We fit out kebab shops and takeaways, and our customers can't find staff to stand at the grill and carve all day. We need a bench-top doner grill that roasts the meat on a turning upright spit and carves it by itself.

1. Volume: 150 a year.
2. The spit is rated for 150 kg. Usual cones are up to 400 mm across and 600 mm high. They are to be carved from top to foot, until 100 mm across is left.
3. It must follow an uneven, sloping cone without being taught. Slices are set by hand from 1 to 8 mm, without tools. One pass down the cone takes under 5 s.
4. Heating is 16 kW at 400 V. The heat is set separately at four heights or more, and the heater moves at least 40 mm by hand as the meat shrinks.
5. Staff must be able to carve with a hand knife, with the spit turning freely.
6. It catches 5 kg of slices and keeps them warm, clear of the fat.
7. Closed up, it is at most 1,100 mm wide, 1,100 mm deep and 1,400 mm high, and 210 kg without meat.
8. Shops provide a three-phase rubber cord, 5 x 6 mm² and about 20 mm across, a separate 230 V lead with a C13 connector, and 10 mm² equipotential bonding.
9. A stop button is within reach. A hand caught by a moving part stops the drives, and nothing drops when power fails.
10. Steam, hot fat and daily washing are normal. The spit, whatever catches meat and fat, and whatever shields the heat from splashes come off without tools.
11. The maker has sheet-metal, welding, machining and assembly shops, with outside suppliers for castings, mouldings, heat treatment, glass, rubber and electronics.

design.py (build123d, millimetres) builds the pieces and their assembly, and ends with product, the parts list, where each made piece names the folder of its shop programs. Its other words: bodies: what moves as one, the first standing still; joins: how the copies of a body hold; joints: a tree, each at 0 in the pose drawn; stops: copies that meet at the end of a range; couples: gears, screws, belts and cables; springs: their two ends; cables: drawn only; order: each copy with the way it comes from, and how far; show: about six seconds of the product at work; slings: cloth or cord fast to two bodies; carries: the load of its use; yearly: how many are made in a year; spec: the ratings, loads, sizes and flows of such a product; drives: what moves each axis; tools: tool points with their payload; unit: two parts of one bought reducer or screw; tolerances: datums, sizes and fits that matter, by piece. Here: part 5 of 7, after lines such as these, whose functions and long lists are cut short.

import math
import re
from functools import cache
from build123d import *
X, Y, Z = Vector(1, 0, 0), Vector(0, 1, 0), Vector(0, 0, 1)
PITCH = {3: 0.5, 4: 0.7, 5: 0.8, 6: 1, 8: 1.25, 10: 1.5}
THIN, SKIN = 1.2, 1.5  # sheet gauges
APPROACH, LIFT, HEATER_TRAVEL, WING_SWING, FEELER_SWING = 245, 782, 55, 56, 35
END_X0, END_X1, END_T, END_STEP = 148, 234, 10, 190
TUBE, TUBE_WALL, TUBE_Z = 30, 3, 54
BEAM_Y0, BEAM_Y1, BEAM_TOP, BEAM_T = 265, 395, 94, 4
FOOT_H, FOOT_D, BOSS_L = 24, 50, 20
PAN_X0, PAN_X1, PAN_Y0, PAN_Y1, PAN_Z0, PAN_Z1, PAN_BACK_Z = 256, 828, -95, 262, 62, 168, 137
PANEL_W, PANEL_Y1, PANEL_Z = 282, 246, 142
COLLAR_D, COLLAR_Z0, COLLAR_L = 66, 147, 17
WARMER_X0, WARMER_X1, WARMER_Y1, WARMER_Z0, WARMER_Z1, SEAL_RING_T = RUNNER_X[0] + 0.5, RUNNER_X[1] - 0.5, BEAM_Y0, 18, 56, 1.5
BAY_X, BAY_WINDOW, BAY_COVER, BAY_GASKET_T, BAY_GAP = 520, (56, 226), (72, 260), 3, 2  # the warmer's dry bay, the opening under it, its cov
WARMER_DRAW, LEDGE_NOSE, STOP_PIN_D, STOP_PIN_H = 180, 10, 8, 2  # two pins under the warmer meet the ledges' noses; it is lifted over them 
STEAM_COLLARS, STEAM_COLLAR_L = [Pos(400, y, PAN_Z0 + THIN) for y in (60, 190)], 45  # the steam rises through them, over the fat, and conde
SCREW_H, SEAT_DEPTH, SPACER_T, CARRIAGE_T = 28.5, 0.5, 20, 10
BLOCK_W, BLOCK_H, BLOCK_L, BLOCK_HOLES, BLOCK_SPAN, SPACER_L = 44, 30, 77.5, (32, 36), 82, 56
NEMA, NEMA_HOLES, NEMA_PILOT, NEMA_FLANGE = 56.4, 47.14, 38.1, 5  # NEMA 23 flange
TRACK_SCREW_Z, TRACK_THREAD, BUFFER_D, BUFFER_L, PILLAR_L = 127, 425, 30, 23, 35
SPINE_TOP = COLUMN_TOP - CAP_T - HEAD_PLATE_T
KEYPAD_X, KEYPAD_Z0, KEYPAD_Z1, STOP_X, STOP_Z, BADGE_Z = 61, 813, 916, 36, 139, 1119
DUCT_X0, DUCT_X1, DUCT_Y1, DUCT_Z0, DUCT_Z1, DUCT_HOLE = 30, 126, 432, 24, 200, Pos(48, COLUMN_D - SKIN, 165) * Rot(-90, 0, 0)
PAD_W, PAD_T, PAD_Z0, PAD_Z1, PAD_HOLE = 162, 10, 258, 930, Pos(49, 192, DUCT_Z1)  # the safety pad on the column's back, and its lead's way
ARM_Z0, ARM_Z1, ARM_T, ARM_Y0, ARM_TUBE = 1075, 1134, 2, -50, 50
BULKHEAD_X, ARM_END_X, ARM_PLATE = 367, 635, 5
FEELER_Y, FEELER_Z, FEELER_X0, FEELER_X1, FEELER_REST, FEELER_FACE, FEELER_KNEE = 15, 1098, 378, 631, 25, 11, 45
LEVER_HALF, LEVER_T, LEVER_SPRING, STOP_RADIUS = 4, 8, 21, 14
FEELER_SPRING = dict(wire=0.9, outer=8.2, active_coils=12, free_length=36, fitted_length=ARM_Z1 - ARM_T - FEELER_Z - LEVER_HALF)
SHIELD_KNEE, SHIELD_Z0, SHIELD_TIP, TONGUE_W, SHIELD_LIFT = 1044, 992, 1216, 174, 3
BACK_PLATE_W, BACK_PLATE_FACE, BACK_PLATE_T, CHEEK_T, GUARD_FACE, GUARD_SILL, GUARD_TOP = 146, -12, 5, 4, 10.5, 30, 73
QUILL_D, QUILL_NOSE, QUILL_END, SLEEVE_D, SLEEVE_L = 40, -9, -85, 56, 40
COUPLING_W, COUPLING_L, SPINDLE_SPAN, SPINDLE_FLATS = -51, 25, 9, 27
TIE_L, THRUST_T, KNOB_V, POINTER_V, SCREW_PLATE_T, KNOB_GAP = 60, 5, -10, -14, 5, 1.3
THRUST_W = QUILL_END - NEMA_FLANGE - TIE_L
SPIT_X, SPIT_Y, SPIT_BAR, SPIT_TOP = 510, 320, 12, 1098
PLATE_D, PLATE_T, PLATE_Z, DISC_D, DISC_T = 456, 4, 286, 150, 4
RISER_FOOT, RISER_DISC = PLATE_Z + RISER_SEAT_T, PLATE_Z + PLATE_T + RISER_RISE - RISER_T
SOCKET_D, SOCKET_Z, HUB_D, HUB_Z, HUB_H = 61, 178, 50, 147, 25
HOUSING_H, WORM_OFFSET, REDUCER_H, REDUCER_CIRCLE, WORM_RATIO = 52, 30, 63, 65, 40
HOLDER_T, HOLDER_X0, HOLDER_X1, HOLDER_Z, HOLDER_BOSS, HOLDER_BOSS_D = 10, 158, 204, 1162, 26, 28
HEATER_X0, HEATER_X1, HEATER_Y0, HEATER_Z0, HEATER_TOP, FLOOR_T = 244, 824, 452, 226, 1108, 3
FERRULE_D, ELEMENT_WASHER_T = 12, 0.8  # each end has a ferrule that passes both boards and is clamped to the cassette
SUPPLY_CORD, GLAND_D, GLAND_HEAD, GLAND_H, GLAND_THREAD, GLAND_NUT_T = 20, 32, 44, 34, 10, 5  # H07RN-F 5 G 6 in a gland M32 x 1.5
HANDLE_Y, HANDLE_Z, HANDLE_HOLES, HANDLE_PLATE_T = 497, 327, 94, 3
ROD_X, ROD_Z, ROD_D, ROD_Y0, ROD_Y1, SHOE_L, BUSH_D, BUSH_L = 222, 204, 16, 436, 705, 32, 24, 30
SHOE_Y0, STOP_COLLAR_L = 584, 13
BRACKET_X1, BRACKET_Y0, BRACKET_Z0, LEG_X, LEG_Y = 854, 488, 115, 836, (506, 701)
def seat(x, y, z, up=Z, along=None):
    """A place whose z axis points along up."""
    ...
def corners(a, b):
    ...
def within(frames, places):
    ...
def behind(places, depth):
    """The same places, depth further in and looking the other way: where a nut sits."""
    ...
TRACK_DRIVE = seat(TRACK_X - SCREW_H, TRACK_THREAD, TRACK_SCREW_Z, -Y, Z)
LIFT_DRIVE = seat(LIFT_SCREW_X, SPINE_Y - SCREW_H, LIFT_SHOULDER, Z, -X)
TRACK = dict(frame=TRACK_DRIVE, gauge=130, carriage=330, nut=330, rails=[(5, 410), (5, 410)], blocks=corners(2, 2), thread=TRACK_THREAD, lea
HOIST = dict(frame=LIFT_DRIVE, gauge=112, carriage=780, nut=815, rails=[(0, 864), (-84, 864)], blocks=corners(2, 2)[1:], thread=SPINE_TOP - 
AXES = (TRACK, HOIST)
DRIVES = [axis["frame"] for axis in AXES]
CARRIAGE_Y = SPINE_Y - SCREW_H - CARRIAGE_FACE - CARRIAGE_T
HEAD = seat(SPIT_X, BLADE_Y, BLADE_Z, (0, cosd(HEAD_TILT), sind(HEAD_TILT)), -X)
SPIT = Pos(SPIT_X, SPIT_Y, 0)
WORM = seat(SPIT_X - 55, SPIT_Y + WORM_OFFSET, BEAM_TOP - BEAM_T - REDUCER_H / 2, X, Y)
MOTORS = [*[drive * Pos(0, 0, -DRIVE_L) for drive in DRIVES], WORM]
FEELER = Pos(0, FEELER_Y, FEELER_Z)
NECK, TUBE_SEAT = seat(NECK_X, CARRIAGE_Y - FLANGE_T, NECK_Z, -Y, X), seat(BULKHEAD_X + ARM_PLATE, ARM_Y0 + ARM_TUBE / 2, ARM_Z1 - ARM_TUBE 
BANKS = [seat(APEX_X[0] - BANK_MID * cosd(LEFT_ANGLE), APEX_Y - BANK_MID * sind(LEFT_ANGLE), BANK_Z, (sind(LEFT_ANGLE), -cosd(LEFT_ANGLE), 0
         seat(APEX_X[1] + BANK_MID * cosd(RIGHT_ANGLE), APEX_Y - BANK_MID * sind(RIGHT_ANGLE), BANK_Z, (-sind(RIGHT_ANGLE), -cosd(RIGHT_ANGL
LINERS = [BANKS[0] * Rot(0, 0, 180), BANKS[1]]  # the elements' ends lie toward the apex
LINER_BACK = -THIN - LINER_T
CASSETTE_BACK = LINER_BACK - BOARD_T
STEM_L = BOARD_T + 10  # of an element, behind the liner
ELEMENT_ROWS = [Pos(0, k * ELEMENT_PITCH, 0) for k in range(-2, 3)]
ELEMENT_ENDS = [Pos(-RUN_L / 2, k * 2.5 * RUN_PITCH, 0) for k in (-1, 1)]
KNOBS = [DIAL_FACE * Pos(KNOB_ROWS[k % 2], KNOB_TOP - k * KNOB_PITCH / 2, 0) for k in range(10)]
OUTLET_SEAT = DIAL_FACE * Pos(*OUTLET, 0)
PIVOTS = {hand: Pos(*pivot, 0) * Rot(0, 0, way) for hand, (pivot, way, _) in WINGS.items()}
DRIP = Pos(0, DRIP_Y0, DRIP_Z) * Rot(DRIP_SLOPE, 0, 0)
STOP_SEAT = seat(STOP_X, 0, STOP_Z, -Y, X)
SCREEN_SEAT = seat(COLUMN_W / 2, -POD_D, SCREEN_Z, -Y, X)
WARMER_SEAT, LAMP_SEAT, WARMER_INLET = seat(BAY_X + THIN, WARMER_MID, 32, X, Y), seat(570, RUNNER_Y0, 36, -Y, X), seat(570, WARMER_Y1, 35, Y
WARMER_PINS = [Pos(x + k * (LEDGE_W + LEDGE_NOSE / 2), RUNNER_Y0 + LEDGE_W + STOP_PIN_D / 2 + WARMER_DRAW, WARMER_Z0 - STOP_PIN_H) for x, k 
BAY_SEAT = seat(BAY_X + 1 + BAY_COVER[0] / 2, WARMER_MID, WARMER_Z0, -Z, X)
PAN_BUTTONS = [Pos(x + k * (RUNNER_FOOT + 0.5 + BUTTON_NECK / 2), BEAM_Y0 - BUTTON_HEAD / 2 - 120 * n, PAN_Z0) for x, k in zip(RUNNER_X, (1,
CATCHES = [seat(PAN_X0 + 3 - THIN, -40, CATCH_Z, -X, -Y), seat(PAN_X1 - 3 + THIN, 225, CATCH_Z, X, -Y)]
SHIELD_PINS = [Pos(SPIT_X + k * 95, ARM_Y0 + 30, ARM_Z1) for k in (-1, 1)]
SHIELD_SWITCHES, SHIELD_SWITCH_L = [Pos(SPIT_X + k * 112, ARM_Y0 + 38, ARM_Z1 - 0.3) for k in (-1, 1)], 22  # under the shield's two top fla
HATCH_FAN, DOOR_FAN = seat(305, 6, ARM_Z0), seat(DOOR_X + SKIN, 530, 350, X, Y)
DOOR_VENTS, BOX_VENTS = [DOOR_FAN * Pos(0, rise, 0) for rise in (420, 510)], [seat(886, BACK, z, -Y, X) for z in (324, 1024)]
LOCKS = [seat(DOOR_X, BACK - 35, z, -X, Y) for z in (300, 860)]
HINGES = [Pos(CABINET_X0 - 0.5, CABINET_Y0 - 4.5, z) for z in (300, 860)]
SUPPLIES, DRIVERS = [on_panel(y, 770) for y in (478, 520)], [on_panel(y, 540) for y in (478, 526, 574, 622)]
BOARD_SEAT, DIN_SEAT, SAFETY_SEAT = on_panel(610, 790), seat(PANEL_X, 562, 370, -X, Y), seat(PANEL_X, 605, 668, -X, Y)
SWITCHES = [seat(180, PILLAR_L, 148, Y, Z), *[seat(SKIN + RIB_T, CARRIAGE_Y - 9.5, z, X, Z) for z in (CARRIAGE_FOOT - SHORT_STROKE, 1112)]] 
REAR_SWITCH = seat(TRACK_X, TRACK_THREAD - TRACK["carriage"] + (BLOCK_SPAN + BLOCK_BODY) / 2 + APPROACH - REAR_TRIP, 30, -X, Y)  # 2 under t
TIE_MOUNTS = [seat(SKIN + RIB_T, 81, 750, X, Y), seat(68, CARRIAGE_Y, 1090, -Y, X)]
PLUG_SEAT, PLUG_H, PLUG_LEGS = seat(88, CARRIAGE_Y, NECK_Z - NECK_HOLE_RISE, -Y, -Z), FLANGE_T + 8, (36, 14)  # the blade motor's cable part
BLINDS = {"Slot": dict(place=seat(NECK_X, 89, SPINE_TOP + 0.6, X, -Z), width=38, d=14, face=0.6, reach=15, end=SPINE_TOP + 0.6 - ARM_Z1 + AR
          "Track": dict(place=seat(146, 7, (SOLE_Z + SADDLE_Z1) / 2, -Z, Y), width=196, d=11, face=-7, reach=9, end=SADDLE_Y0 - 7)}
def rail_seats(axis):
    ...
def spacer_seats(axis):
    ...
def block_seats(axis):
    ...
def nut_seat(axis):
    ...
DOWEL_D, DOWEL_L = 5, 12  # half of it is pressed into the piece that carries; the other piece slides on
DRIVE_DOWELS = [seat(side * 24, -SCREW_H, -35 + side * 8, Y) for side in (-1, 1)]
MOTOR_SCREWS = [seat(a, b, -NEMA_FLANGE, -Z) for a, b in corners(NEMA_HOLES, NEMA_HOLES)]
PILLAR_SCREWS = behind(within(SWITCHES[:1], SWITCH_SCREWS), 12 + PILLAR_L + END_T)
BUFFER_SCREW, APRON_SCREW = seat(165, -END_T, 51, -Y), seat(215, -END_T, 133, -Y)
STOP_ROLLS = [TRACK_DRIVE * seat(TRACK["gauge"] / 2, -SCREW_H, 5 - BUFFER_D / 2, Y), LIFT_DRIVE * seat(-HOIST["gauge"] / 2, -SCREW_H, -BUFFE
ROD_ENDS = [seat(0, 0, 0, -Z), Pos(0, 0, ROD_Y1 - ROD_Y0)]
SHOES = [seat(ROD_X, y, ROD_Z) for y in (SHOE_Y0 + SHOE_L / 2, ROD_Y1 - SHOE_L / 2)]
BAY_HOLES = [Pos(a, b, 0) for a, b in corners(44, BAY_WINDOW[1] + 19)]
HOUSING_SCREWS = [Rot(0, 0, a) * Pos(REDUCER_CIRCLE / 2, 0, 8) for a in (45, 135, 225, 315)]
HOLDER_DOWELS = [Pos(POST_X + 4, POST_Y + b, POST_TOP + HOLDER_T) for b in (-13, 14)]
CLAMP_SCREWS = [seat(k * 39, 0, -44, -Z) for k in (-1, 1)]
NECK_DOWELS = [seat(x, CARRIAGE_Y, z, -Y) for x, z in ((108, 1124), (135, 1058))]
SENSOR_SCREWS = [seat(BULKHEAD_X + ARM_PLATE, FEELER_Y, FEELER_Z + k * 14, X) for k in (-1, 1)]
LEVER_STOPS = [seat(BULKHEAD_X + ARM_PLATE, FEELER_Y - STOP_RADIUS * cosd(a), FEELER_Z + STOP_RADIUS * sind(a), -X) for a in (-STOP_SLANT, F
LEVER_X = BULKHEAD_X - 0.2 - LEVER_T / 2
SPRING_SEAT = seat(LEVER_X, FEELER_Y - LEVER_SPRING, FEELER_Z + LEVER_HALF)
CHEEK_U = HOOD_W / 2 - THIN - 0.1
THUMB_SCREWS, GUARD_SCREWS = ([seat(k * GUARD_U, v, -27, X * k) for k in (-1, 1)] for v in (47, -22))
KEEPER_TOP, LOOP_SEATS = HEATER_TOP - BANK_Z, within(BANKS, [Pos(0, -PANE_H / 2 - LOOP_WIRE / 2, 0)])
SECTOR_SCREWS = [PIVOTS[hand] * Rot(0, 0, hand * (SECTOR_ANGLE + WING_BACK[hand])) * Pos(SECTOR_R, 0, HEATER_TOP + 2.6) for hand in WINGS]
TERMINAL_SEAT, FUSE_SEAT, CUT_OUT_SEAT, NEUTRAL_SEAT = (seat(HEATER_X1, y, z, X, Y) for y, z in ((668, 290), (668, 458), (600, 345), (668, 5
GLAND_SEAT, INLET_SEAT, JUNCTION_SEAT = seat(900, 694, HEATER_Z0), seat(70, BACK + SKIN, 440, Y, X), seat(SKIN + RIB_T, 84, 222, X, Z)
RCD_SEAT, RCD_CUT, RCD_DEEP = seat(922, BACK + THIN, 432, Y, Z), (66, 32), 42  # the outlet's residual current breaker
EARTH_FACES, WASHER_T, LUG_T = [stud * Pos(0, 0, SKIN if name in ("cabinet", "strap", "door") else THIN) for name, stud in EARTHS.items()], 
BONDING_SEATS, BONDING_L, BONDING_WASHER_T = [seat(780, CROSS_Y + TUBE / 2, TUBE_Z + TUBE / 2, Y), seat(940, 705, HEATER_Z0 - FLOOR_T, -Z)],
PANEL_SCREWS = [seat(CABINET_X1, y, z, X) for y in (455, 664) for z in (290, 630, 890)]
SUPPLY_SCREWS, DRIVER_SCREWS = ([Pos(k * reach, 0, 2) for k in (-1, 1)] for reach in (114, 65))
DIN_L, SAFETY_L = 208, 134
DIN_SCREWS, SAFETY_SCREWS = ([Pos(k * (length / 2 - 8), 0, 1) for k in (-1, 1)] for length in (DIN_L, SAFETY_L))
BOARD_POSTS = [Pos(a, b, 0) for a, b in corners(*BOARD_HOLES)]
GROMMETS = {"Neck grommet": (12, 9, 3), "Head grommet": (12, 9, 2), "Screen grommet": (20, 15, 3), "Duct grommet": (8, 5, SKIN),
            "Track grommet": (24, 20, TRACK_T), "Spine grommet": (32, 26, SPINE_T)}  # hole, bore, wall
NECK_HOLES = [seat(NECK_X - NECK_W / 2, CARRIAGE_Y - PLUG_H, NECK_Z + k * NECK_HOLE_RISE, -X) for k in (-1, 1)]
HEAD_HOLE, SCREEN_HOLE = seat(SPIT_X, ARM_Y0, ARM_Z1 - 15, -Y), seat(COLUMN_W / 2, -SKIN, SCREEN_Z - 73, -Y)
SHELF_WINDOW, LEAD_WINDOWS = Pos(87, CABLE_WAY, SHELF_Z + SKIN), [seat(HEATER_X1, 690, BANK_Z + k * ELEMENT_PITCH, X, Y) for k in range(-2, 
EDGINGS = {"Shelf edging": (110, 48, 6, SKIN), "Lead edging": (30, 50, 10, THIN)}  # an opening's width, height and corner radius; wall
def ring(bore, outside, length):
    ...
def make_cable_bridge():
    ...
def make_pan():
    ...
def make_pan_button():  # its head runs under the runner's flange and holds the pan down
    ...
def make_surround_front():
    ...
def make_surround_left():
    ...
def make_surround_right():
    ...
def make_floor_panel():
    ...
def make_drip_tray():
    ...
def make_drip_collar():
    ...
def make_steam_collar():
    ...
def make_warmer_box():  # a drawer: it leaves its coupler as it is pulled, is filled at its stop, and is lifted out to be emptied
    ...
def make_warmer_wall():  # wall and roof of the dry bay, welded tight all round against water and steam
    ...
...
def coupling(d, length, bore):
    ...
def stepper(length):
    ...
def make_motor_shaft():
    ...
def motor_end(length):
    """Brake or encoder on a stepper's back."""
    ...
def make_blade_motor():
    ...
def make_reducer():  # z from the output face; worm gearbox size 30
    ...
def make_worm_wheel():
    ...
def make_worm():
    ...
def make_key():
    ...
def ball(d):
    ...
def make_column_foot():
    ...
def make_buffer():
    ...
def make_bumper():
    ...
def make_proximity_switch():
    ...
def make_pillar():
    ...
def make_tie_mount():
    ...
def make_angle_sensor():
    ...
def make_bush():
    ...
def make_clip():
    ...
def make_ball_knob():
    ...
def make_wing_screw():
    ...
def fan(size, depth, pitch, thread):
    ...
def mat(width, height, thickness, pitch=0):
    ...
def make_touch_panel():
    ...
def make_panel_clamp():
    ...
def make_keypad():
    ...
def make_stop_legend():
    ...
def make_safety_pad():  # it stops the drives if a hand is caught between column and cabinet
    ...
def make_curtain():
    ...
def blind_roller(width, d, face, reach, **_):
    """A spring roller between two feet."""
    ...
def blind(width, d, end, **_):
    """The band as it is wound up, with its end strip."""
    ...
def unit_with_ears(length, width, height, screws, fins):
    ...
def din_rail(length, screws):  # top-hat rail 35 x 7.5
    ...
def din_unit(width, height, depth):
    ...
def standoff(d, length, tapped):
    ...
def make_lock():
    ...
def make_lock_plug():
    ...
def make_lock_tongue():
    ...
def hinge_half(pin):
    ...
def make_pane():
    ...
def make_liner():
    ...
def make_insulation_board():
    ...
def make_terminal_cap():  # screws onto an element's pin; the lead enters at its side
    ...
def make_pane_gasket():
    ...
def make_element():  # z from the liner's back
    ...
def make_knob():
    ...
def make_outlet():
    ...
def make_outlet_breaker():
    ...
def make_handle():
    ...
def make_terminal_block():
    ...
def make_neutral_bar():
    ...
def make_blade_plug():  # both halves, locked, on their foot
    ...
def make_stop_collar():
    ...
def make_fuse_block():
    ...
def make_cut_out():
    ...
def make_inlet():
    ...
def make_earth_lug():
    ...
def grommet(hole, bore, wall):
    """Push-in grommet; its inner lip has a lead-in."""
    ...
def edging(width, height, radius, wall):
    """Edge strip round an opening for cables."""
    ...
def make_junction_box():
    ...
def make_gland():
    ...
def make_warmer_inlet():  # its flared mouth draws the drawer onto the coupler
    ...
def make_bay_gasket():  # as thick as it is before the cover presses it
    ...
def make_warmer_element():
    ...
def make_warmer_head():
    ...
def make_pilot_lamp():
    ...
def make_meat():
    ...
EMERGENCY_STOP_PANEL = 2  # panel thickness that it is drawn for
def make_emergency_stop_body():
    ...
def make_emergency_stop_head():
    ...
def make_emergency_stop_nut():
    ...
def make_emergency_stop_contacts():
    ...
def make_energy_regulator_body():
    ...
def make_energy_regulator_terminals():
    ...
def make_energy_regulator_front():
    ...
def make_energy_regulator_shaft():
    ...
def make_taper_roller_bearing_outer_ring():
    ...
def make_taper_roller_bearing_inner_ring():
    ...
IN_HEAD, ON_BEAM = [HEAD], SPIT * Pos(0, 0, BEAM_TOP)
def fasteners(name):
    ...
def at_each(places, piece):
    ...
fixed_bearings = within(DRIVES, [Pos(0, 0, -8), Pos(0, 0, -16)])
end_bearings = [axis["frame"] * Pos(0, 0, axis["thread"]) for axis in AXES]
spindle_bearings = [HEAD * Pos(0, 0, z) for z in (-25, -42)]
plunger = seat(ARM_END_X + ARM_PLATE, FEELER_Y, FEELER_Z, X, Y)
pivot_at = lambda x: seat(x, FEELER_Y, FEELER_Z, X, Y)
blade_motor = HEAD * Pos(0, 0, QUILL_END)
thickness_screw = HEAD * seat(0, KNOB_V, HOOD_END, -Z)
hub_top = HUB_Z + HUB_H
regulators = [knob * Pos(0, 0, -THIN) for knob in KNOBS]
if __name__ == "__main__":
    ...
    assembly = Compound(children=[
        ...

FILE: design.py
        seat(ROD_X, SHOE_Y0 - HEATER_TRAVEL, ROD_Z, -Y, X) * make_stop_collar(),  # Stop collar-1
        Pos() * make_pan(),  # Pan-1
        *at_each(PAN_BUTTONS, make_pan_button()),  # Pan button
        *at_each(STEAM_COLLARS, make_steam_collar()),  # Steam collar
        *at_each(CATCHES, ring(0, 5, 10)),  # Surround stud
        Pos() * make_surround_front(),  # Surround front-1
        Pos() * make_surround_left(),  # Surround left-1
        Pos() * make_surround_right(),  # Surround right-1
        *at_each([Pos(x, 0, 0) for x in (PAN_X0 + 3, PAN_X1 - 3 - PANEL_W)], make_floor_panel()),  # Floor panel
        DRIP * make_drip_tray(),  # Drip tray-1
        SPIT * Pos(0, 0, COLLAR_Z0) * make_drip_collar(),  # Drip collar-1
        Pos() * make_warmer_box(),  # Warmer box-1
        Pos() * make_warmer_wall(),  # Warmer wall-1
        *at_each(WARMER_PINS, ring(0, STOP_PIN_D, STOP_PIN_H)),  # Warmer stop pin
        BAY_SEAT * make_bay_gasket(),  # Bay gasket-1

        *at_each(within([BAY_SEAT], BAY_HOLES), ring(4.3, 7, BAY_GAP)),  # Bay spacer
        BAY_SEAT * Pos(0, 0, BAY_GAP) * make_warmer_cover(),  # Warmer cover-1
        WARMER_INLET * make_warmer_inlet(),  # Warmer inlet-1
        WARMER_INLET * Pos(0, 0, -THIN - 4) * ring(16, 22, 4),  # Warmer inlet nut-1
        WARMER_SEAT * make_warmer_element(),  # Warmer element-1
        *at_each([WARMER_SEAT * Pos(k * 20, 0, 0) for k in (-1, 1)], ring(14, 21, 5)),  # Warmer element nut
        *at_each([WARMER_SEAT * Pos(k * 20, 0, -THIN - SEAL_RING_T) for k in (-1, 1)], ring(14.2, 20, SEAL_RING_T)),  # Sealing ring
        WARMER_SEAT * make_warmer_head(),  # Warmer terminal head-1
        LAMP_SEAT * make_pilot_lamp(),  # Pilot lamp-1
        LAMP_SEAT * Pos(0, 0, -THIN - 3) * ring(12, 16, 3),  # Lamp nut-1
        *at_each(rail_seats(TRACK), profile_rail(*TRACK["rails"][0])),  # Approach rail
        rail_seats(HOIST)[0] * profile_rail(*HOIST["rails"][0]),  # Lift rail-1
        rail_seats(HOIST)[1] * profile_rail(*HOIST["rails"][1]),  # Long lift rail-1
        *at_each(block_seats(TRACK), make_rail_block()),  # Approach block
        *at_each(block_seats(HOIST), make_rail_block()),  # Lift block
        *at_each(spacer_seats(TRACK) + spacer_seats(HOIST), make_block_spacer()),  # Block spacer
        *at_each(DRIVES, make_drive_block()),  # Drive housing
        *at_each(DRIVES, make_retainer()),  # Bearing retainer
        *at_each(fixed_bearings, bearing_ring(12, 28, 8, True)),  # Thrust bearing outer ring
        *at_each(fixed_bearings, bearing_ring(12, 28, 8, False)),  # Thrust bearing inner ring
        *at_each(end_bearings, bearing_ring(10, 19, 5, True)),  # End bearing outer ring
        *at_each(end_bearings, bearing_ring(10, 19, 5, False)),  # End bearing inner ring
        *at_each(within(DRIVES, [Pos(0, 0, -22)]), make_bearing_spacer()),  # Bearing spacer
        *at_each([*within(DRIVES, [Pos(0, 0, -28)]), HEAD * Pos(0, 0, -48)], ring(12, 17, 6)),  # Bearing lock nut
        *at_each(within(DRIVES, [Pos(0, 0, -38)]), coupling(25, 30, 10)),  # Screw coupling
        TRACK_DRIVE * ball_screw(TRACK),  # Approach ball screw-1
        LIFT_DRIVE * ball_screw(HOIST),  # Lift ball screw-1
        nut_seat(TRACK) * ball_nut(TRACK),  # Approach ball nut-1
        nut_seat(HOIST) * ball_nut(HOIST),  # Lift ball nut-1
        *at_each([nut_seat(axis) for axis in AXES], make_nut_block()),  # Nut housing
        MOTORS[0] * stepper(TRACK["motor"]),  # Approach motor-1
        MOTORS[0] * make_motor_shaft(),  # Approach motor shaft-1
        MOTORS[0] * Pos(0, 0, -TRACK["motor"]) * motor_end(15),  # Approach encoder-1
        MOTORS[1] * stepper(HOIST["motor"]),  # Lift motor-1
        MOTORS[1] * make_motor_shaft(),  # Lift motor shaft-1
        MOTORS[1] * Pos(0, 0, -HOIST["motor"]) * motor_end(32),  # Lift brake-1
        MOTORS[1] * Pos(0, 0, -HOIST["motor"] - 32) * motor_end(15),  # Lift encoder-1
        *at_each(STOP_ROLLS, ring(10.2, BUFFER_D, BUFFER_L)),  # Stop buffer
        *at_each(within(within(DRIVES, DRIVE_DOWELS) + NECK_DOWELS + HOLDER_DOWELS, [Pos(0, 0, -DOWEL_L / 2)]), ring(0, DOWEL_D, DOWEL_L)),  # Dowel 5x12
        BUFFER_SCREW * Pos(0, 0, -END_T) * Rot(180, 0, 0) * make_buffer(),  # Front buffer-1
        Pos(60, CARRIAGE_Y + CARRIAGE_T / 2, SPINE_TOP) * make_bumper(),  # Top buffer-1
        SWITCHES[0] * make_proximity_switch(),  # Home switch-1
        *at_each(behind(PILLAR_SCREWS, END_T), make_pillar()),  # Switch pillar
        *at_each([*SWITCHES[1:], REAR_SWITCH], make_proximity_switch()),  # Limit switch
        *at_each(TIE_MOUNTS, make_tie_mount()),  # Tie mount
        PLUG_SEAT * make_blade_plug(),  # Blade plug-1
        JUNCTION_SEAT * make_junction_box(),  # Junction box-1
        Pos() * make_saddle(),  # Saddle-1
        Pos() * make_sole(),  # Sole plate-1
        Pos() * make_spine(),  # Spine-1
        DUCT_HOLE * grommet(*GROMMETS["Spine grommet"]),  # Spine grommet-1
        Pos() * make_rib(),  # Spine rib-1
        Pos() * make_cable_hanger(),  # Cable hanger-1
        Pos(56, 24, 2) * make_column_foot(),  # Column foot-1
        Pos() * make_head_plate(),  # Head plate-1
        Pos() * make_column_cap(),  # Column cap-1
        Pos() * make_column_shell(),  # Column shell-1
        Pos() * make_column_back(),  # Column back-1
        Pos() * make_slot_strip(),  # Slot strip-1
        Pos() * make_curtain(),  # Slot curtain-1
        BLINDS["Slot"]["place"] * blind_roller(**BLINDS["Slot"]),  # Slot blind roller-1
        BLINDS["Slot"]["place"] * blind(**BLINDS["Slot"]),  # Slot blind-1
        BLINDS["Track"]["place"] * blind_roller(**BLINDS["Track"]),  # Track blind roller-1
        BLINDS["Track"]["place"] * blind(**BLINDS["Track"]),  # Track blind-1
        Pos() * make_chain_cover(),  # Chain cover-1
        Pos() * make_cable_bridge(),  # Cable bridge-1
        PAD_HOLE * grommet(*GROMMETS["Duct grommet"]),  # Duct grommet-1
        Pos() * make_safety_pad(),  # Safety pad-1
        seat(SKIN, 44, 112, X, Y) * mat(46, 100, 5),  # Column filter-1
        Pos() * make_pod(),  # Screen pod-1
        Pos() * make_pod_bracket(),  # Pod bracket-1
        SCREEN_SEAT * make_touch_panel(),  # Touch panel-1
        SCREEN_SEAT * Pos(-2, -4.5, 3) * mat(74, 97, 0.8),  # Touch glass-1
        *at_each([SCREEN_SEAT, SCREEN_SEAT * Rot(0, 0, 180)], make_panel_clamp()),  # Panel clamp
        seat(KEYPAD_X, 0, KEYPAD_Z0, -Y, X) * make_keypad(),  # Keypad-1
        seat(67, 0, BADGE_Z, -Y, X) * make_badge(),  # Name plate-1
        STOP_SEAT * make_stop_legend(),  # Stop legend-1
        STOP_SEAT * Pos(0, 0, 1) * make_emergency_stop_body(),  # Emergency stop body-1
        STOP_SEAT * Pos(0, 0, 1) * make_emergency_stop_head(),  # Emergency stop button-1
        STOP_SEAT * Pos(0, 0, EMERGENCY_STOP_PANEL - SKIN) * make_emergency_stop_nut(),  # Emergency stop nut-1
        STOP_SEAT * Pos(0, 0, 1) * make_emergency_stop_contacts(),  # Emergency stop contacts-1
        Pos() * make_lift_carriage(),  # Lift plate-1
        Pos() * make_neck_flange(),  # Neck flange-1
        NECK * make_neck(),  # Arm neck-1
        *at_each(NECK_HOLES, grommet(*GROMMETS["Neck grommet"])),  # Neck grommet
        HEAD_HOLE * grommet(*GROMMETS["Head grommet"]),  # Head grommet-1
        SCREEN_HOLE * grommet(*GROMMETS["Screen grommet"]),  # Screen grommet-1
        Pos() * make_arm_lid(),  # Arm lid-1
        Pos() * make_arm_floor(),  # Arm floor-1
        Pos() * make_arm_front(),  # Arm front-1
        Pos() * make_arm_face(),  # Arm face-1
        Pos() * make_arm_rear(),  # Arm rear-1
        Pos() * make_arm_bulkhead(),  # Arm bulkhead-1
        TUBE_SEAT * make_arm_tube(),  # Arm tube-1
        Pos() * make_arm_end(),  # Arm end-1
        Pos() * make_hatch(),  # Arm hatch-1
        HATCH_FAN * fan(40, 10, 32, 3),  # Arm fan-1
        Pos(SPIT_X, ARM_Y0 + 21, ARM_Z1 - ARM_TUBE) * make_shield_tongue(),  # Shield tongue-1
        Pos() * make_splash_shield(),  # Splash shield-1
        *at_each(SHIELD_PINS, ring(0, 5, SHIELD_LIFT - 0.2)),  # Shield pin
        *at_each(within(SHIELD_SWITCHES, [Pos(0, 0, -SHIELD_SWITCH_L)]), ring(0, 5, SHIELD_SWITCH_L)),  # Shield switch
        FEELER * Rot(FEELER_REST, 0, 0) * make_feeler(),  # Feeler-1
        pivot_at(BULKHEAD_X + ARM_PLATE) * make_bush(),  # Feeler bush-1
        pivot_at(BULKHEAD_X + ARM_PLATE + 1) * make_feeler_stub(),  # Feeler stub-1
        FEELER * Pos(LEVER_X, 0, 0) * make_feeler_lever(),  # Feeler lever-1
        *at_each([*LEVER_STOPS, SPRING_SEAT * Pos(0, 0, -2 * LEVER_HALF)], ring(0, 3, 12)),  # Dowel 3x12
        SPRING_SEAT * Pos(0, 0, FEELER_SPRING["fitted_length"] - 10) * ring(0, 5, 10),  # Spring stud-1
        SPRING_SEAT * make_feeler_spring(),  # Feeler spring-1
        pivot_at(BULKHEAD_X - 12.5) * ring(0, 6, 2.5),  # Sensor magnet-1
        seat(BULKHEAD_X - 22, FEELER_Y, FEELER_Z, X, Z) * make_angle_sensor(),  # Angle sensor-1
        *at_each(behind(SENSOR_SCREWS, ARM_PLATE), ring(3.2, 6, 14)),  # Sensor spacer
        plunger * make_plunger_body(),  # Plunger body-1
        plunger * make_plunger_pin(),  # Plunger pin-1
        plunger * Pos(0, 0, 1) * make_plunger_spring(),  # Plunger spring-1
        plunger * Pos(0, 0, 28) * make_ball_knob(),  # Ball knob-1
        *at_each([HEAD, HEAD * Pos(CHEEK_T - 2 * CHEEK_U, 0, 0)], make_cheek()),  # Head cheek
        HEAD * make_back_plate(),  # Blade back plate-1
        HEAD * make_hood(),  # Motor hood-1
        HEAD * make_chin(),  # Hood chin-1
        HEAD * make_screw_plate(),  # Screw plate-1
        HEAD * make_guard(),  # Blade guard-1
        *at_each(within(IN_HEAD, THUMB_SCREWS), make_thumb_screw()),  # Thumb screw
        HEAD * Pos(0, 0, BACK_PLATE_FACE - BACK_PLATE_T) * make_sleeve(),  # Quill sleeve-1
        HEAD * make_quill(),  # Quill-1
        *at_each(spindle_bearings, bearing_ring(12, 28, 8, True)),  # Spindle bearing outer ring
        *at_each(spindle_bearings, bearing_ring(12, 28, 8, False)),  # Spindle bearing inner ring
        HEAD * Pos(0, 0, QUILL_NOSE - 7) * ring(16, 28, 7),  # Spindle seal-1
        HEAD * make_spindle(),  # Spindle-1
        HEAD * Pos(0, 0, -25 - SPINDLE_SPAN) * make_spindle_spacer(),  # Spindle spacer-1
        HEAD * Pos(11.5, 0, -6) * ring(0, 3, 6),  # Dowel 3x6-1
        HEAD * make_blade(),  # Blade-1
        HEAD * make_blade_screw(),  # Blade screw-1
        HEAD * Pos(0, 0, COUPLING_W) * coupling(19, COUPLING_L, 8),  # Spindle coupling-1
        blade_motor * make_blade_motor(),  # Blade motor-1
        blade_motor * make_motor_shaft(),  # Blade motor shaft-1
        *at_each(within([blade_motor], MOTOR_SCREWS), standoff(5, TIE_L, 8)),  # Motor standoff
        HEAD * make_thrust_plate(),  # Thrust plate-1
        HEAD * seat(0, KNOB_V, THRUST_W - THRUST_T, -Z) * make_thickness_nut(),  # Thickness nut-1
        thickness_screw * make_thickness_screw(),  # Thickness screw-1
        thickness_screw * Pos(0, 0, KNOB_GAP - 0.5) * ring(6.4, 12, 0.5),  # Knob wave washer-1
        thickness_screw * Pos(0, 0, -THIN - SCREW_PLATE_T - 0.82) * make_clip(),  # Retaining clip-1
        SPIT * Pos(0, 0, BEAM_TOP - BEAM_T) * make_reducer(),  # Worm reducer-1
        SPIT * Pos(0, 0, BEAM_TOP - BEAM_T) * make_worm_wheel(),  # Worm wheel-1
        WORM * make_worm(),  # Worm-1
        WORM * stepper(76),  # Spit motor-1
        WORM * make_motor_shaft(),  # Spit motor shaft-1
        WORM * Pos(0, 0, -76) * motor_end(15),  # Spit encoder-1
        ON_BEAM * make_spit_housing(),  # Spit housing-1
        ON_BEAM * Pos(0, 0, 6) * make_taper_roller_bearing_outer_ring(),  # Taper bearing cup-1
        ON_BEAM * Pos(0, 0, 6) * make_taper_roller_bearing_inner_ring(),  # Taper bearing cone-1
        ON_BEAM * Pos(0, 0, 28) * bearing_ring(25, 47, 12, True),  # Spit bearing outer ring-1
        ON_BEAM * Pos(0, 0, 28) * bearing_ring(25, 47, 12, False),  # Spit bearing inner ring-1
        ON_BEAM * Pos(0, 0, HOUSING_H - 8) * ring(25, 47, 7),  # Spit seal-1
        ON_BEAM * make_spit_shaft(),  # Spit shaft-1
        ON_BEAM * Pos(4, 0, -35) * make_key(),  # Parallel key-1
        SPIT * Pos(0, 0, HUB_Z) * make_hub(),  # Hub-1
        SPIT * seat(-20, 0, HUB_Z + 9, X) * ring(0, 5, 40),  # Hub pin-1
        SPIT * Pos(0, 0, hub_top) * make_hub_cap(),  # Hub cap-1
        *at_each(within([SPIT * Pos(0, 0, HUB_Z)], DRIVE_BALLS), ball(10)),  # Drive ball
        SPIT * Pos(0, 0, HUB_Z) * CENTRE_BALL * ball(8),  # Centre ball-1
        SPIT * Pos(0, 0, SOCKET_Z) * make_spit_socket(),  # Spit socket-1
        SPIT * Pos(0, 0, PLATE_Z - DISC_T) * make_spit_disc(),  # Spit disc-1
        SPIT * Pos(0, 0, PLATE_Z) * make_riser_seat(),  # Riser seat-1
        SPIT * Pos(0, 0, RISER_FOOT) * make_riser_post(),  # Riser post-1
        SPIT * Pos(0, 0, RISER_DISC) * make_riser_disc(),  # Riser disc-1
        SPIT * Pos(0, 0, SPIT_FOOT) * make_spit(),  # Spit-1
        SPIT * Pos(0, 0, SPIT_TOP) * make_spit_point(),  # Spit point-1
        SPIT * Pos(0, 0, PLATE_Z) * make_meat_plate(),  # Meat plate-1
        SPIT * make_meat(),  # Meat cone-1
        Pos() * make_top_holder(),  # Top holder-1
        SPIT * Pos(0, 0, HOLDER_Z) * make_holder_boss(),  # Holder boss-1
        SPIT * Pos(0, 0, HOLDER_Z + HOLDER_BOSS) * make_top_socket(),  # Top socket-1
        SPIT * seat(6.95, 0, HOLDER_Z + 17, X, (0, 1, 1)) * make_wing_screw(),  # Wing screw-1
        Pos() * make_cabinet(),  # Cabinet-1
        Pos() * make_cabinet_roof(),  # Cabinet roof-1
        Pos() * make_post_seal(),  # Post seal-1
        Pos() * make_cabinet_shelf(),  # Cabinet shelf-1
        SHELF_WINDOW * edging(*EDGINGS["Shelf edging"]),  # Shelf edging-1
        Pos() * make_door(),  # Cabinet door-1
        *at_each(DOOR_VENTS + BOX_VENTS, make_baffle()),  # Splash baffle
        *at_each(within(HINGES, [Pos(0, 0, -30)]), hinge_half(True)),  # Hinge pin half
        *at_each(HINGES, hinge_half(False)),  # Hinge door half
        *at_each(LOCKS, make_lock()),  # Cam lock
        *at_each(LOCKS, make_lock_plug()),  # Lock plug
        *at_each(within(LOCKS, [Pos(0, 0, -SKIN - 4)]), ring(19, 25, 4)),  # Lock nut
        *at_each(LOCKS, make_lock_tongue()),  # Lock tongue
        DOOR_FAN * mat(120, 120, 4, 105),  # Cabinet filter-1
        DOOR_FAN * Pos(0, 0, 4) * fan(120, 25, 105, 4),  # Cabinet fan-1
        Pos() * make_backplate(),  # Backplate-1
        *at_each(behind(PANEL_SCREWS, SKIN), ring(4.3, 8, 10)),  # Backplate spacer
        INLET_SEAT * make_inlet(),  # Mains inlet-1
        *at_each(EARTH_FACES, ring(4.3, 8, WASHER_T)),  # Toothed lock washer
        *at_each(within(EARTH_FACES, [Pos(0, 0, WASHER_T)]), make_earth_lug()),  # Earth lug
        Pos() * make_cable_comb(),  # Cable comb-1
        SUPPLIES[0] * unit_with_ears(215, 30, 115, SUPPLY_SCREWS, 14),  # Power supply 24 V-1
        SUPPLIES[1] * unit_with_ears(215, 30, 115, SUPPLY_SCREWS, 14),  # Power supply 48 V-1
        *at_each(DRIVERS[:3], unit_with_ears(118, 34, 75, DRIVER_SCREWS, 9)),  # Stepper driver
        DRIVERS[3] * unit_with_ears(118, 34, 75, DRIVER_SCREWS, 9),  # Blade driver-1
        DIN_SEAT * din_rail(DIN_L, DIN_SCREWS),  # DIN rail-1
        SAFETY_SEAT * din_rail(SAFETY_L, SAFETY_SCREWS),  # Short DIN rail-1
        DIN_SEAT * Pos(-65, 0, 0) * din_unit(36, 85, 75),  # Circuit breaker-1
        *at_each([DIN_SEAT * Pos(-10, 0, 0), SAFETY_SEAT * Pos(6, 0, 0)], din_unit(45, 77, 86)),  # Contactor
        SAFETY_SEAT * Pos(41, 0, 0) * din_unit(22.5, 90, 86),  # Safety relay-1
        SAFETY_SEAT * Pos(-35.7, 0, 0) * din_unit(36, 85, 75),  # Blade contactor-1
        DIN_SEAT * Pos(52, 0, 0) * din_unit(62, 56, 47),  # Rail terminals-1
        *at_each(within([BOARD_SEAT], BOARD_POSTS), standoff(3, 10, 6)),  # Board standoff
        BOARD_SEAT * Pos(0, 0, 10) * make_control_board(),  # Control board-1
        Pos() * make_heater_floor(),  # Heater floor-1
        Pos() * make_heater_face(),  # Heater face-1
        Pos() * make_heater_left(),  # Heater left wall-1
        Pos() * make_heater_right(),  # Heater right wall-1
        *at_each(LEAD_WINDOWS, edging(*EDGINGS["Lead edging"])),  # Lead edging
        Pos() * make_heater_roof(),  # Heater roof-1
        Pos() * make_heater_back(),  # Heater back-1
        *at_each(BANKS, make_cassette()),  # Element cassette
        *at_each(BANKS, make_pane()),  # Heater pane
        *at_each(BANKS, make_pane_keeper()),  # Pane keeper
        *at_each(within(BANKS, [Pos(0, 0, -THIN)]), make_pane_gasket()),  # Pane gasket
        *at_each(within(LINERS, [Pos(0, 0, LINER_BACK)]), make_liner()),  # Heater liner
        *at_each(within(LINERS, [Pos(0, 0, LINER_BACK)]), make_insulation_board()),  # Insulation board
        *at_each(within(within(LINERS, [Pos(0, 0, LINER_BACK)]), ELEMENT_ROWS), make_element()),  # Heating element
        *at_each(behind(within(LINERS, within(ELEMENT_ROWS, ELEMENT_ENDS)), THIN - CASSETTE_BACK), ring(8.4, 15, ELEMENT_WASHER_T)),  # Element lock washer
        *at_each(behind(within(LINERS, within(ELEMENT_ROWS, ELEMENT_ENDS)), STEM_L - LINER_BACK), make_terminal_cap()),  # Terminal cap
        *at_each(LOOP_SEATS, make_pane_loop()),  # Pane loop
        Pos() * make_knob_box(),  # Knob box-1
        Pos() * make_knob_box_lid(),  # Knob box lid-1
        Pos() * make_knob_box_back(),  # Knob box back-1
        *at_each(regulators, make_energy_regulator_body()),  # Energy regulator
        *at_each(regulators, make_energy_regulator_front()),  # Regulator front
        *at_each(regulators, make_energy_regulator_terminals()),  # Regulator terminals
        *at_each(regulators, make_energy_regulator_shaft()),  # Regulator shaft

        *at_each(KNOBS, make_knob()),  # Heat knob
        OUTLET_SEAT * make_outlet(),  # Socket outlet-1
        RCD_SEAT * make_outlet_breaker(),  # Outlet breaker-1
        seat(HEATER_X1, HANDLE_Y, HANDLE_Z, X, Z) * make_handle(),  # Handle-1
        Pos() * make_handle_plate(),  # Handle plate-1
        TERMINAL_SEAT * make_terminal_block(),  # Terminal block-1
        FUSE_SEAT * make_fuse_block(),  # Fuse block-1
        NEUTRAL_SEAT * make_neutral_bar(),  # Neutral bar-1
        CUT_OUT_SEAT * make_cut_out(),  # Safety cut-out-1
        GLAND_SEAT * make_gland(),  # Supply gland-1
        GLAND_SEAT * Pos(0, 0, -FLOOR_T - GLAND_NUT_T) * ring(GLAND_D, GLAND_HEAD, GLAND_NUT_T),  # Gland nut-1
        *at_each(BONDING_SEATS, ring(0, 6, BONDING_L)),  # Bonding stud
        *at_each(BONDING_SEATS, ring(6.4, 11, BONDING_WASHER_T)),  # Bonding lock washer
        Pos() * make_leg_bracket(),  # Leg bracket-1
        *at_each([Pos(LEG_X, y, TUBE_Z + TUBE + GLIDE_T) for y in LEG_Y], make_leg()),  # Heater leg
        *at_each([Pos(LEG_X, y, TUBE_Z + TUBE + GLIDE_T) for y in LEG_Y], make_glide()),  # Glide
        *at_each(SHOES, make_shoe()),  # Slide shoe
        *at_each(within(SHOES, [seat(0, -SHOE_L / 2, 0, Y)]), ring(ROD_D + 0.04, BUSH_D, BUSH_L)),  # Linear ball bush
        PIVOTS[1] * make_right_wing(),  # Right wing-1
        PIVOTS[-1] * make_left_wing(),  # Left wing-1
        *at_each(within(PIVOTS.values(), [Pos(0, 0, HEATER_Z0 - 12)]), make_wing_rod()),  # Wing rod
        *at_each(within(PIVOTS.values(), [Pos(0, 0, HEATER_TOP - 12)]), make_wing_pin()),  # Wing pin
        *at_each([pivot * Pos(0, 0, HEATER_TOP + 1) * Rot(90 - 90 * hand, 0, 0) for hand, pivot in PIVOTS.items()], make_sector()),  # Wing sector
        *at_each(within(SECTOR_SCREWS, [Pos(0, 0, -0.55)]), ring(5.3, 10, 0.5)),  # Wave washer
        *fasteners("Cap screw M3x6"),  # Cap screw M3x6
        *fasteners("Cap screw M3x25"),  # Cap screw M3x25
        *fasteners("Cap screw M4x10"),  # Cap screw M4x10
        *fasteners("Cap screw M4x16"),  # Cap screw M4x16
        *fasteners("Cap screw M4x20"),  # Cap screw M4x20
        *fasteners("Cap screw M5x12"),  # Cap screw M5x12
        *fasteners("Cap screw M5x16"),  # Cap screw M5x16
        *fasteners("Cap screw M5x30"),  # Cap screw M5x30
        *fasteners("Cap screw M5x65"),  # Cap screw M5x65
        *fasteners("Cap screw M6x12"),  # Cap screw M6x12
        *fasteners("Cap screw M6x16"),  # Cap screw M6x16
        *fasteners("Cap screw M6x20"),  # Cap screw M6x20
        *fasteners("Cap screw M8x16"),  # Cap screw M8x16
        *fasteners("Cap screw M10x30"),  # Cap screw M10x30
        *fasteners("Clinch nut M3"),  # Clinch nut M3
        *fasteners("Clinch nut M4"),  # Clinch nut M4
        *fasteners("Clinch nut M5"),  # Clinch nut M5
        *fasteners("Clinch stud M4x10"),  # Clinch stud M4x10
        *fasteners("Clinch stud M4x20"),  # Clinch stud M4x20
        *fasteners("Earth stud M4x10"),  # Earth stud M4x10
        *fasteners("Hexagon bolt M6x10"),  # Hexagon bolt M6x10
        *fasteners("Hexagon bolt M6x20"),  # Hexagon bolt M6x20
        *fasteners("Nut M3"),  # Nut M3
        *fasteners("Nut M4"),  # Nut M4
        *fasteners("Nut M6"),  # Nut M6
        *fasteners("Nut M8"),  # Nut M8
        *fasteners("Nut M10"),  # Nut M10
        *fasteners("Set screw M4x5"),  # Set screw M4x5
        *fasteners("Set screw M5x12"),  # Set screw M5x12
        *fasteners("Thread lock button screw M3x6"),  # Thread lock button screw M3x6
        *fasteners("Thread lock button screw M3x10"),  # Thread lock button screw M3x10
        *fasteners("Thread lock button screw M4x8"),  # Thread lock button screw M4x8
        *fasteners("Thread lock button screw M4x12"),  # Thread lock button screw M4x12
        *fasteners("Thread lock button screw M4x16"),  # Thread lock button screw M4x16
        *fasteners("Thread lock button screw M5x10"),  # Thread lock button screw M5x10
        *fasteners("Thread lock button screw M5x20"),  # Thread lock button screw M5x20
        *fasteners("Thread lock button screw M8x16"),  # Thread lock button screw M8x16
    ])


STAINLESS, ALUMINIUM = "stainless steel 304", "aluminium 6061-T6"
MADE = {
    (STAINLESS, "brushed stainless steel"): """Base bar, Track plate, Track end, Track apron, Track cover, Post, Post cap, Cable strap, Spit beam, Cross tube, Heater rail, Rail cap, Runner, Drawer ledge, Coupler bracket, Drip stay, Foot boss, Rod lug,
        Pan, Pan button, Steam collar, Surround front, Surround left, Surround right, Floor panel, Drip tray, Drip collar, Warmer box, Warmer wall, Warmer cover, Bearing retainer, Bearing spacer, Spindle spacer, Saddle, Sole plate, Spine, Spine rib, Cable hanger, Head plate, Column cap, Column shell, Column back,
        Slot strip, Chain cover, Cable bridge, Screen pod, Pod bracket, Name plate, Lift plate, Neck flange, Arm neck, Arm lid, Arm floor, Arm front, Arm face, Arm rear, Arm bulkhead, Arm tube, Arm end, Arm hatch, Shield tongue, Splash shield, Feeler,
        Feeler stub, Feeler lever, Feeler spring, Plunger body, Plunger pin, Plunger spring, Head cheek, Blade back plate, Motor hood, Hood chin, Screw plate, Blade guard, Thumb screw, Quill, Spindle, Blade screw,
        Thrust plate, Thickness screw, Spit housing, Spit shaft, Spit socket, Spit disc, Spit, Riser seat, Riser post, Riser disc, Meat plate, Top holder, Holder boss, Top socket, Cabinet, Cabinet roof, Cabinet shelf, Cabinet door, Splash baffle,
        Cable comb, Heater floor, Heater face, Heater left wall, Heater right wall, Handle plate, Heater roof, Heater back, Element cassette, Pane loop, Pane keeper, Knob box, Knob box lid, Knob box back, Leg bracket, Heater leg,
        Right wing, Left wing, Wing rod, Wing pin, Wing sector""",
    ("stainless steel 420", "stainless steel"): "Blade, Hub, Hub cap, Spit point",
    (ALUMINIUM, "aluminium"): "Block spacer, Drive housing, Nut housing, Slide shoe",
    ("aluminium 5052-H32", "aluminium"): "Backplate",
    ("phosphor bronze", "bronze"): "Quill sleeve, Thickness nut",
    ("acetal (POM)", "white plastic"): "Glide",
    ("FR4", "green"): "Control board",
}
STANDARDS = {"Cap screw": "ISO4762", "Thread lock button screw": "ISO7380", "Hexagon bolt": "ISO4017", "Set screw": "ISO4026", "Nut": "ISO4032", "Clinch nut": "CLINCH", "Clinch stud": "STUD", "Earth stud": "STUD"}
HARD_CLINCH = {"material": "hardened stainless steel 420"}  # clinch nuts and studs of the kind made for 304 sheet, to 92 HRB
IDENTITY = [Pos()]


def threads(d, places, start, length, male=False, pitch=None):
    """Threads that run down each place's z axis."""
    return [{"male": male, "d": d, "pitch": pitch or PITCH[d], "from": list((p * Pos(0, 0, -start)).position), "to": list((p * Pos(0, 0, -start - length)).position)} for p in places]


def bought(what, material, finish, grams, *thread_lists, **more):
    return {"bought": what, "material": material, "finish": finish, "grams": grams, **({"threads": sum(thread_lists, [])} if thread_lists else {}), **more}


def axis_parts(name, axis, torque, extra):
    lengths = sorted({end - start for start, end in axis["rails"]})
    rail, screw = f"profile rail and carriage 20, standard, {' and '.join(map(str, lengths))} long, 17.8 kN", f"ball screw and nut 16 x {axis['lead']}, thread {axis['thread']} long"
    return {**{piece: bought(rail, "bearing steel", "ground steel", round(2.2 * length)) for piece, length in zip((f"{name} rail", f"Long {name.lower()} rail"), lengths)},
            f"{name} block": bought(rail, "bearing steel", "ground steel", 300, threads(5, [Pos(a, b, BLOCK_H) for b, a in corners(*BLOCK_HOLES)], 0, 6.5)),
            f"{name} ball screw": bought(screw, "bearing steel", "bright steel", round(1.5 * axis["thread"]), threads(16, IDENTITY, -axis["thread"] + 1.5, axis["thread"] - 1.5, True, axis["lead"]), threads(12, IDENTITY, 21, 15, True, 1)),
            f"{name} ball nut": bought(screw, "bearing steel", "grey steel", 220, threads(16, IDENTITY, -10, axis["nut_l"], False, axis["lead"])),
            **stepper_parts(name, axis["motor"], torque, extra)}


def stepper_parts(name, length, torque, extra=""):
    motor = f"closed-loop NEMA stepper motor 23, 56 x {length}, shaft 8, {torque} N m, 48 V 4 A, with 1000-line encoder{extra}"
    return {f"{name} motor": bought(motor, "laminated steel", "black paint", 14 * length), f"{name} motor shaft": bought(motor, "stainless steel 303", "ground steel", 16),
            f"{name} encoder": bought(motor, "PA6", "black plastic", 50), **({f"{name} brake": bought(motor, "steel", "grey steel", 380)} if extra else {})}


FOOT, STOP, PANEL = "levelling foot M10 x 60, base 50, 350 kg", "emergency stop button 22 mm, 40 mm head, twist release, 2 NC", "touch panel 3.5 inch, 24 V 5 W, RS-232, with clamps"
REDUCER, BLADE_MOTOR, REGULATOR = "worm gearbox size 30, reducer 40:1, hollow shaft 14, 20 N m", "brushless motor 57 mm, 24 V 125 W, 3000 rpm, 0.4 N m, with Hall sensors", "cooker energy regulator, 13 A 230 V, single circuit, shaft 23"
THRUST, TAPER, HINGE, LOCK = "angular contact ball bearing 7001, 12 x 28 x 8", "taper roller bearing 30204, 20 x 47 x 15.25", "weld-on hinge 8 x 60, stainless", "cam lock 19 with tongue"
GLAND, LAMP, WARMER = "cable gland M32 with lock nut, grips 16 to 25", "latching push switch M12 with pilot lamp, 230 V 3 A, IP67, with ring nut", "tubular heating element 230 V 500 W, water, U 40 x 220, M14, with terminal head, thermostat and dry-run thermal cut-out"
DRAWER_INLET, DRAWER_SOCKET = (f"blind-mate appliance {half}, 2 poles and leading earth, 230 V 10 A, 125 C, IP67 mated or apart, M16 with lock nut" for half in ("inlet", "connector, floating, with shuttered contacts"))
BOUGHT = {
    **axis_parts("Approach", TRACK, 1.9, ""), **axis_parts("Lift", HOIST, 3, " and 2 N m power-off brake"), **stepper_parts("Spit", 76, 1.9),
    "Levelling foot": bought(FOOT, "PA6", "#d8480f plastic", 20), "Levelling stud": bought(FOOT, STAINLESS, "stainless steel", 50, threads(10, IDENTITY, -FOOT_H - 62, 62, True)),
    "Column foot": bought("rubber foot 27 with stud M6 x 25", "rubber", "black rubber", 18, threads(6, IDENTITY, -40, 25, True)),
    "Slide rod": bought(f"hardened and ground stainless shaft 16 h6 x {ROD_Y1 - ROD_Y0}, ends tapped M8", "stainless steel 420", "ground steel", 410, threads(8, ROD_ENDS, 0, 16)),
    "Linear ball bush": bought("compact linear ball bush 16 x 24 x 30, stainless, sealed, 890 N", "bearing steel", "ground steel", 28),
    "Warmer element": bought(WARMER, STAINLESS, "stainless steel", 220, threads(14, [Pos(k * 20, 0, 10) for k in (-1, 1)], 0, 10, True, 1.5)),
    "Warmer element nut": bought(WARMER, "brass", "brass", 8, threads(14, IDENTITY, -5, 5, False, 1.5)),
    "Warmer terminal head": bought(WARMER, "PA6 V0", "black plastic", 60), "Sealing ring": bought("copper sealing ring DIN 7603 A, 14 x 20 x 1.5", "copper", "copper", 2),
    "Pilot lamp": bought(LAMP, "PC", "black plastic", 5, threads(12, IDENTITY, 0, 26, True, 1)), "Lamp nut": bought(LAMP, "brass", "nickel", 2, threads(12, IDENTITY, -3, 3, False, 1)),
    "Warmer inlet": bought(DRAWER_INLET, "PBT-GF30 V0", "black plastic", 14, threads(16, IDENTITY, 0, 8, True, 1.5)), "Warmer inlet nut": bought(DRAWER_INLET, "brass", "nickel", 5, threads(16, IDENTITY, -4, 4, False, 1.5)),
    "Warmer coupler": bought(DRAWER_SOCKET, "PBT-GF30 V0", "black plastic", 20, threads(16, IDENTITY, -10, 10, True, 1.5)), "Warmer coupler nut": bought(DRAWER_SOCKET, "brass", "nickel", 5, threads(16, IDENTITY, -4, 4, False, 1.5)),
    "Warmer plug": bought("mains plug CEE 7/7, 2 poles and earth, 230 V 16 A, moulded on its lead", "rubber", "black rubber", 45),
    "Bay gasket": bought("silicone foam gasket 67 x 260 x 3, pressed to 2", "silicone foam", "white foam", 5), "Bay spacer": bought("spacer sleeve 4.3 x 7 x 2", STAINLESS, "stainless steel", 0.4),
    "Warmer stop pin": bought("weld pin 8 x 2, plain, stainless", STAINLESS, "stainless steel", 0.8),
    "Stop collar": bought("clamp collar 16 x 34 x 13, one piece, with its screw, stainless", STAINLESS, "stainless steel", 68),
    "Surround stud": bought("weld stud 5 x 10, plain, stainless", STAINLESS, "stainless steel", 1.5), "Shield pin": bought("weld pin 5 x 2.8, plain, stainless", STAINLESS, "stainless steel", 0.4),
    "Dowel 5x12": {"bought": "ISO2338 5x12"}, "Blade plug": bought("keyed hybrid connector M17, angled, with foot, 3 poles 14 A and 5 signal poles, both halves", "brass", "nickel", 60),
    "Thrust bearing outer ring": bought(THRUST, "bearing steel", "ground steel", 14), "Thrust bearing inner ring": bought(THRUST, "bearing steel", "ground steel", 8),
    **{f"{name} {part} ring": {"bought": f"BEARING {number}"} for name, number in (("End bearing", 6800), ("Spindle bearing", 6001), ("Spit bearing", 6005)) for part in ("outer", "inner")},
    "Taper bearing cup": bought(TAPER, "bearing steel", "ground steel", 45), "Taper bearing cone": bought(TAPER, "bearing steel", "ground steel", 80),
    "Bearing lock nut": bought("bearing lock nut M12 x 1", "steel", "blackened steel", 6, threads(12, IDENTITY, -6, 6, False, 1)),
    "Screw coupling": bought("clamp coupling 25 x 30, bores 8 and 10, 4 N m", ALUMINIUM, "aluminium", 35), "Spindle coupling": bought("clamp coupling 19 x 25, bores 8 and 8, 1.5 N m", ALUMINIUM, "aluminium", 15),
    "Stop buffer": bought("rubber buffer 30 x 23 with steel sleeve, bore 10", "rubber NBR", "black rubber", 28),
    "Front buffer": bought("rubber buffer 12 x 15, tapped M4", "rubber NBR", "black rubber", 4, threads(4, IDENTITY, -7, 7)), "Top buffer": {"bought": "FOOT 12x6"},
    "Home switch": bought("inductive proximity home switch, flat, senses 4 mm at its end, 24 V NPN", "PBT", "#e8a020 plastic", 25),
    "Limit switch": bought("inductive proximity limit switch, flat, senses 4 mm at its side, 24 V NPN", "PBT", "#e8a020 plastic", 25),
    "Shield switch": bought("inductive proximity switch M5 x 0.5, flush, senses 1.5 mm, 24 V NPN, IP69K, with thread lock", STAINLESS, "stainless steel", 3, threads(5, IDENTITY, -SHIELD_SWITCH_L, SHIELD_SWITCH_L, True, 0.5)),
    "Switch pillar": bought("hexagon standoff M4 x 35, female at both ends", STAINLESS, "stainless steel", 8, threads(4, IDENTITY, -PILLAR_L, PILLAR_L)), "Tie mount": bought("screw-on cable tie mount 20 x 12 x 12, M4", "PA6", "black plastic", 2),
    "Slot curtain": bought("slot curtain, coated glass fabric, 39 wide", "fabric", "dark grey fabric", 30),
    **{f"{name} blind{part}": bought(f"roll-up way cover on a spring roller, PTFE-coated glass fabric 0.12, {BLINDS[name]['width']} wide, draws out {draw}", material, finish, grams)
       for name, draw, roller, band in (("Slot", LIFT + 20, 16, 6), ("Track", APPROACH + 20, 60, 12)) for part, material, finish, grams in ((" roller", STAINLESS, "stainless steel", roller), ("", "fabric", "dark grey fabric", band))},
    "Post seal": bought("food-grade silicone sealant, a bead of 4 x 4", "silicone", "grey silicone", 2.5),
    "Safety pad": bought("pressure-sensitive safety pad in a silicone skin, 200 C, cut to size, 162 x 672 x 10, four-wire, trips at 30 N, with silicone adhesive", "silicone", "grey silicone", 600),
    "Column filter": bought("filter mat 46 x 100 x 5", "foam", "white foam", 2), "Cabinet filter": bought("filter mat in frame 120 x 120 x 4", "foam", "white foam", 12),
    "Touch panel": bought(PANEL, "ABS", "black plastic", 290, threads(3, CLAMP_SCREWS, 2, 6)), "Touch glass": bought(PANEL, "glass", "#6a6d70 plastic", 15), "Panel clamp": bought(PANEL, "PA6", "black plastic", 5),
    "Keypad": bought("membrane keypad, 6 keys on a resistor ladder, the start key with a second contact for 24 V 50 mA, 6 addressable lamps 5 V on one data line, self-adhesive", "PET", "#c9cacc plastic", 15), "Stop legend": bought("legend plate for a 22 mm stop button", "ABS", "#d6d000 plastic", 2),
    "Emergency stop body": bought(STOP, "PA6", "black plastic", 14, threads(22, IDENTITY, 0.5, 12.5, True, 1.5)), "Emergency stop button": bought(STOP, "PA6", "#d8262c plastic", 14),
    "Emergency stop nut": bought(STOP, "PA6", "grey plastic", 4, threads(22, IDENTITY, 2, 6, False, 1.5)), "Emergency stop contacts": bought(STOP, "PA6", "grey plastic", 28),
    "Arm fan": bought("fan 40 x 10, 24 V 1.5 W, with filter", "PBT", "black plastic", 15, threads(3, [Pos(a, b, 10) for a, b in corners(32, 32)], 0, 10)),
    "Cabinet fan": bought("fan 120 x 25, 24 V 3 W", "PBT", "black plastic", 150, threads(4, [Pos(a, b, 25) for a, b in corners(105, 105)], 0, 25)),
    "Spring stud": bought("weld stud 5 x 10, plain, stainless", STAINLESS, "stainless steel", 1.5),
    "Feeler bush": bought("flanged sintered bush 8 x 10 x 6", "sintered bronze", "bronze", 3),
    "Dowel 3x12": bought("hardened dowel pin 3 m6 x 12, ISO 8734", "stainless steel 420", "ground steel", 0.67), "Dowel 3x6": {"bought": "ISO2338 3x6", "material": STAINLESS, "finish": "stainless steel"}, "Hub pin": bought("spring pin 5 x 40, stainless", "stainless spring steel 301", "stainless steel", 4),
    "Sensor magnet": {"bought": "MAGNET 6x2.5"},  # magnetised across its diameter
    "Angle sensor": bought("magnetic angle encoder, 12 bit, 5 V, sealed", "PBT", "black plastic", 12, threads(3, [Pos(k * 14, 0, 8) for k in (-1, 1)], 0, 8)),
    "Sensor spacer": bought("spacer sleeve 3.2 x 6 x 14", "brass", "nickel", 2), "Backplate spacer": bought("spacer sleeve 4.3 x 8 x 10", ALUMINIUM, "aluminium", 1),
    "Ball knob": bought("ball knob 26, M5", "bakelite", "black plastic", 12, threads(5, IDENTITY, -11, 11)),
    "Spindle seal": bought("shaft seal 16 x 28 x 7, food grade", "rubber FKM", "black rubber", 5), "Spit seal": bought("shaft seal 25 x 47 x 7", "rubber FKM", "black rubber", 12),
    "Blade motor": bought(BLADE_MOTOR, "laminated steel", "black paint", 850), "Blade motor shaft": bought(BLADE_MOTOR, "stainless steel 303", "ground steel", 16),
    "Motor standoff": bought("hexagon standoff M5 x 60, male and female", STAINLESS, "stainless steel", 26, threads(5, IDENTITY, 0, 12, True), threads(5, IDENTITY, -TIE_L, 8)),
    "Board standoff": bought("hexagon standoff M3 x 10, male and female", "brass", "nickel", 2, threads(3, IDENTITY, 0, 6, True), threads(3, IDENTITY, -10, 6)),
    "Retaining clip": {"bought": "DIN6799 5"}, "Wave washer": {"bought": "DIN137 M5"}, "Knob wave washer": {"bought": "DIN137 M6"},
    **{name: {"bought": f"BALL {d}", "material": "hardened stainless steel 420", "finish": "stainless steel"} for name, d in (("Drive ball", 10), ("Centre ball", 8))},
    "Worm reducer": bought(REDUCER, "die-cast aluminium", "#3a5f9e paint", 850, threads(6, HOUSING_SCREWS, 8, 11), threads(5, within([seat(-55, WORM_OFFSET, -REDUCER_H / 2, X, Y)], MOTOR_SCREWS), NEMA_FLANGE, 10)),
    "Worm wheel": bought(REDUCER, "bronze", "bronze", 260), "Worm": bought(REDUCER, "steel", "ground steel", 110),
    "Parallel key": bought("parallel key 5 x 5 x 30", "steel C45", "bright steel", 6),
    "Wing screw": bought("wing screw M6 x 18, stainless", STAINLESS, "stainless steel", 30, threads(6, IDENTITY, -18, 18, True)),
    "Meat cone": bought("doner meat cone", "meat", "#b8601e plastic", 19700, prop=True),
    "Hinge pin half": bought(HINGE, STAINLESS, "stainless steel", 15), "Hinge door half": bought(HINGE, STAINLESS, "stainless steel", 10),
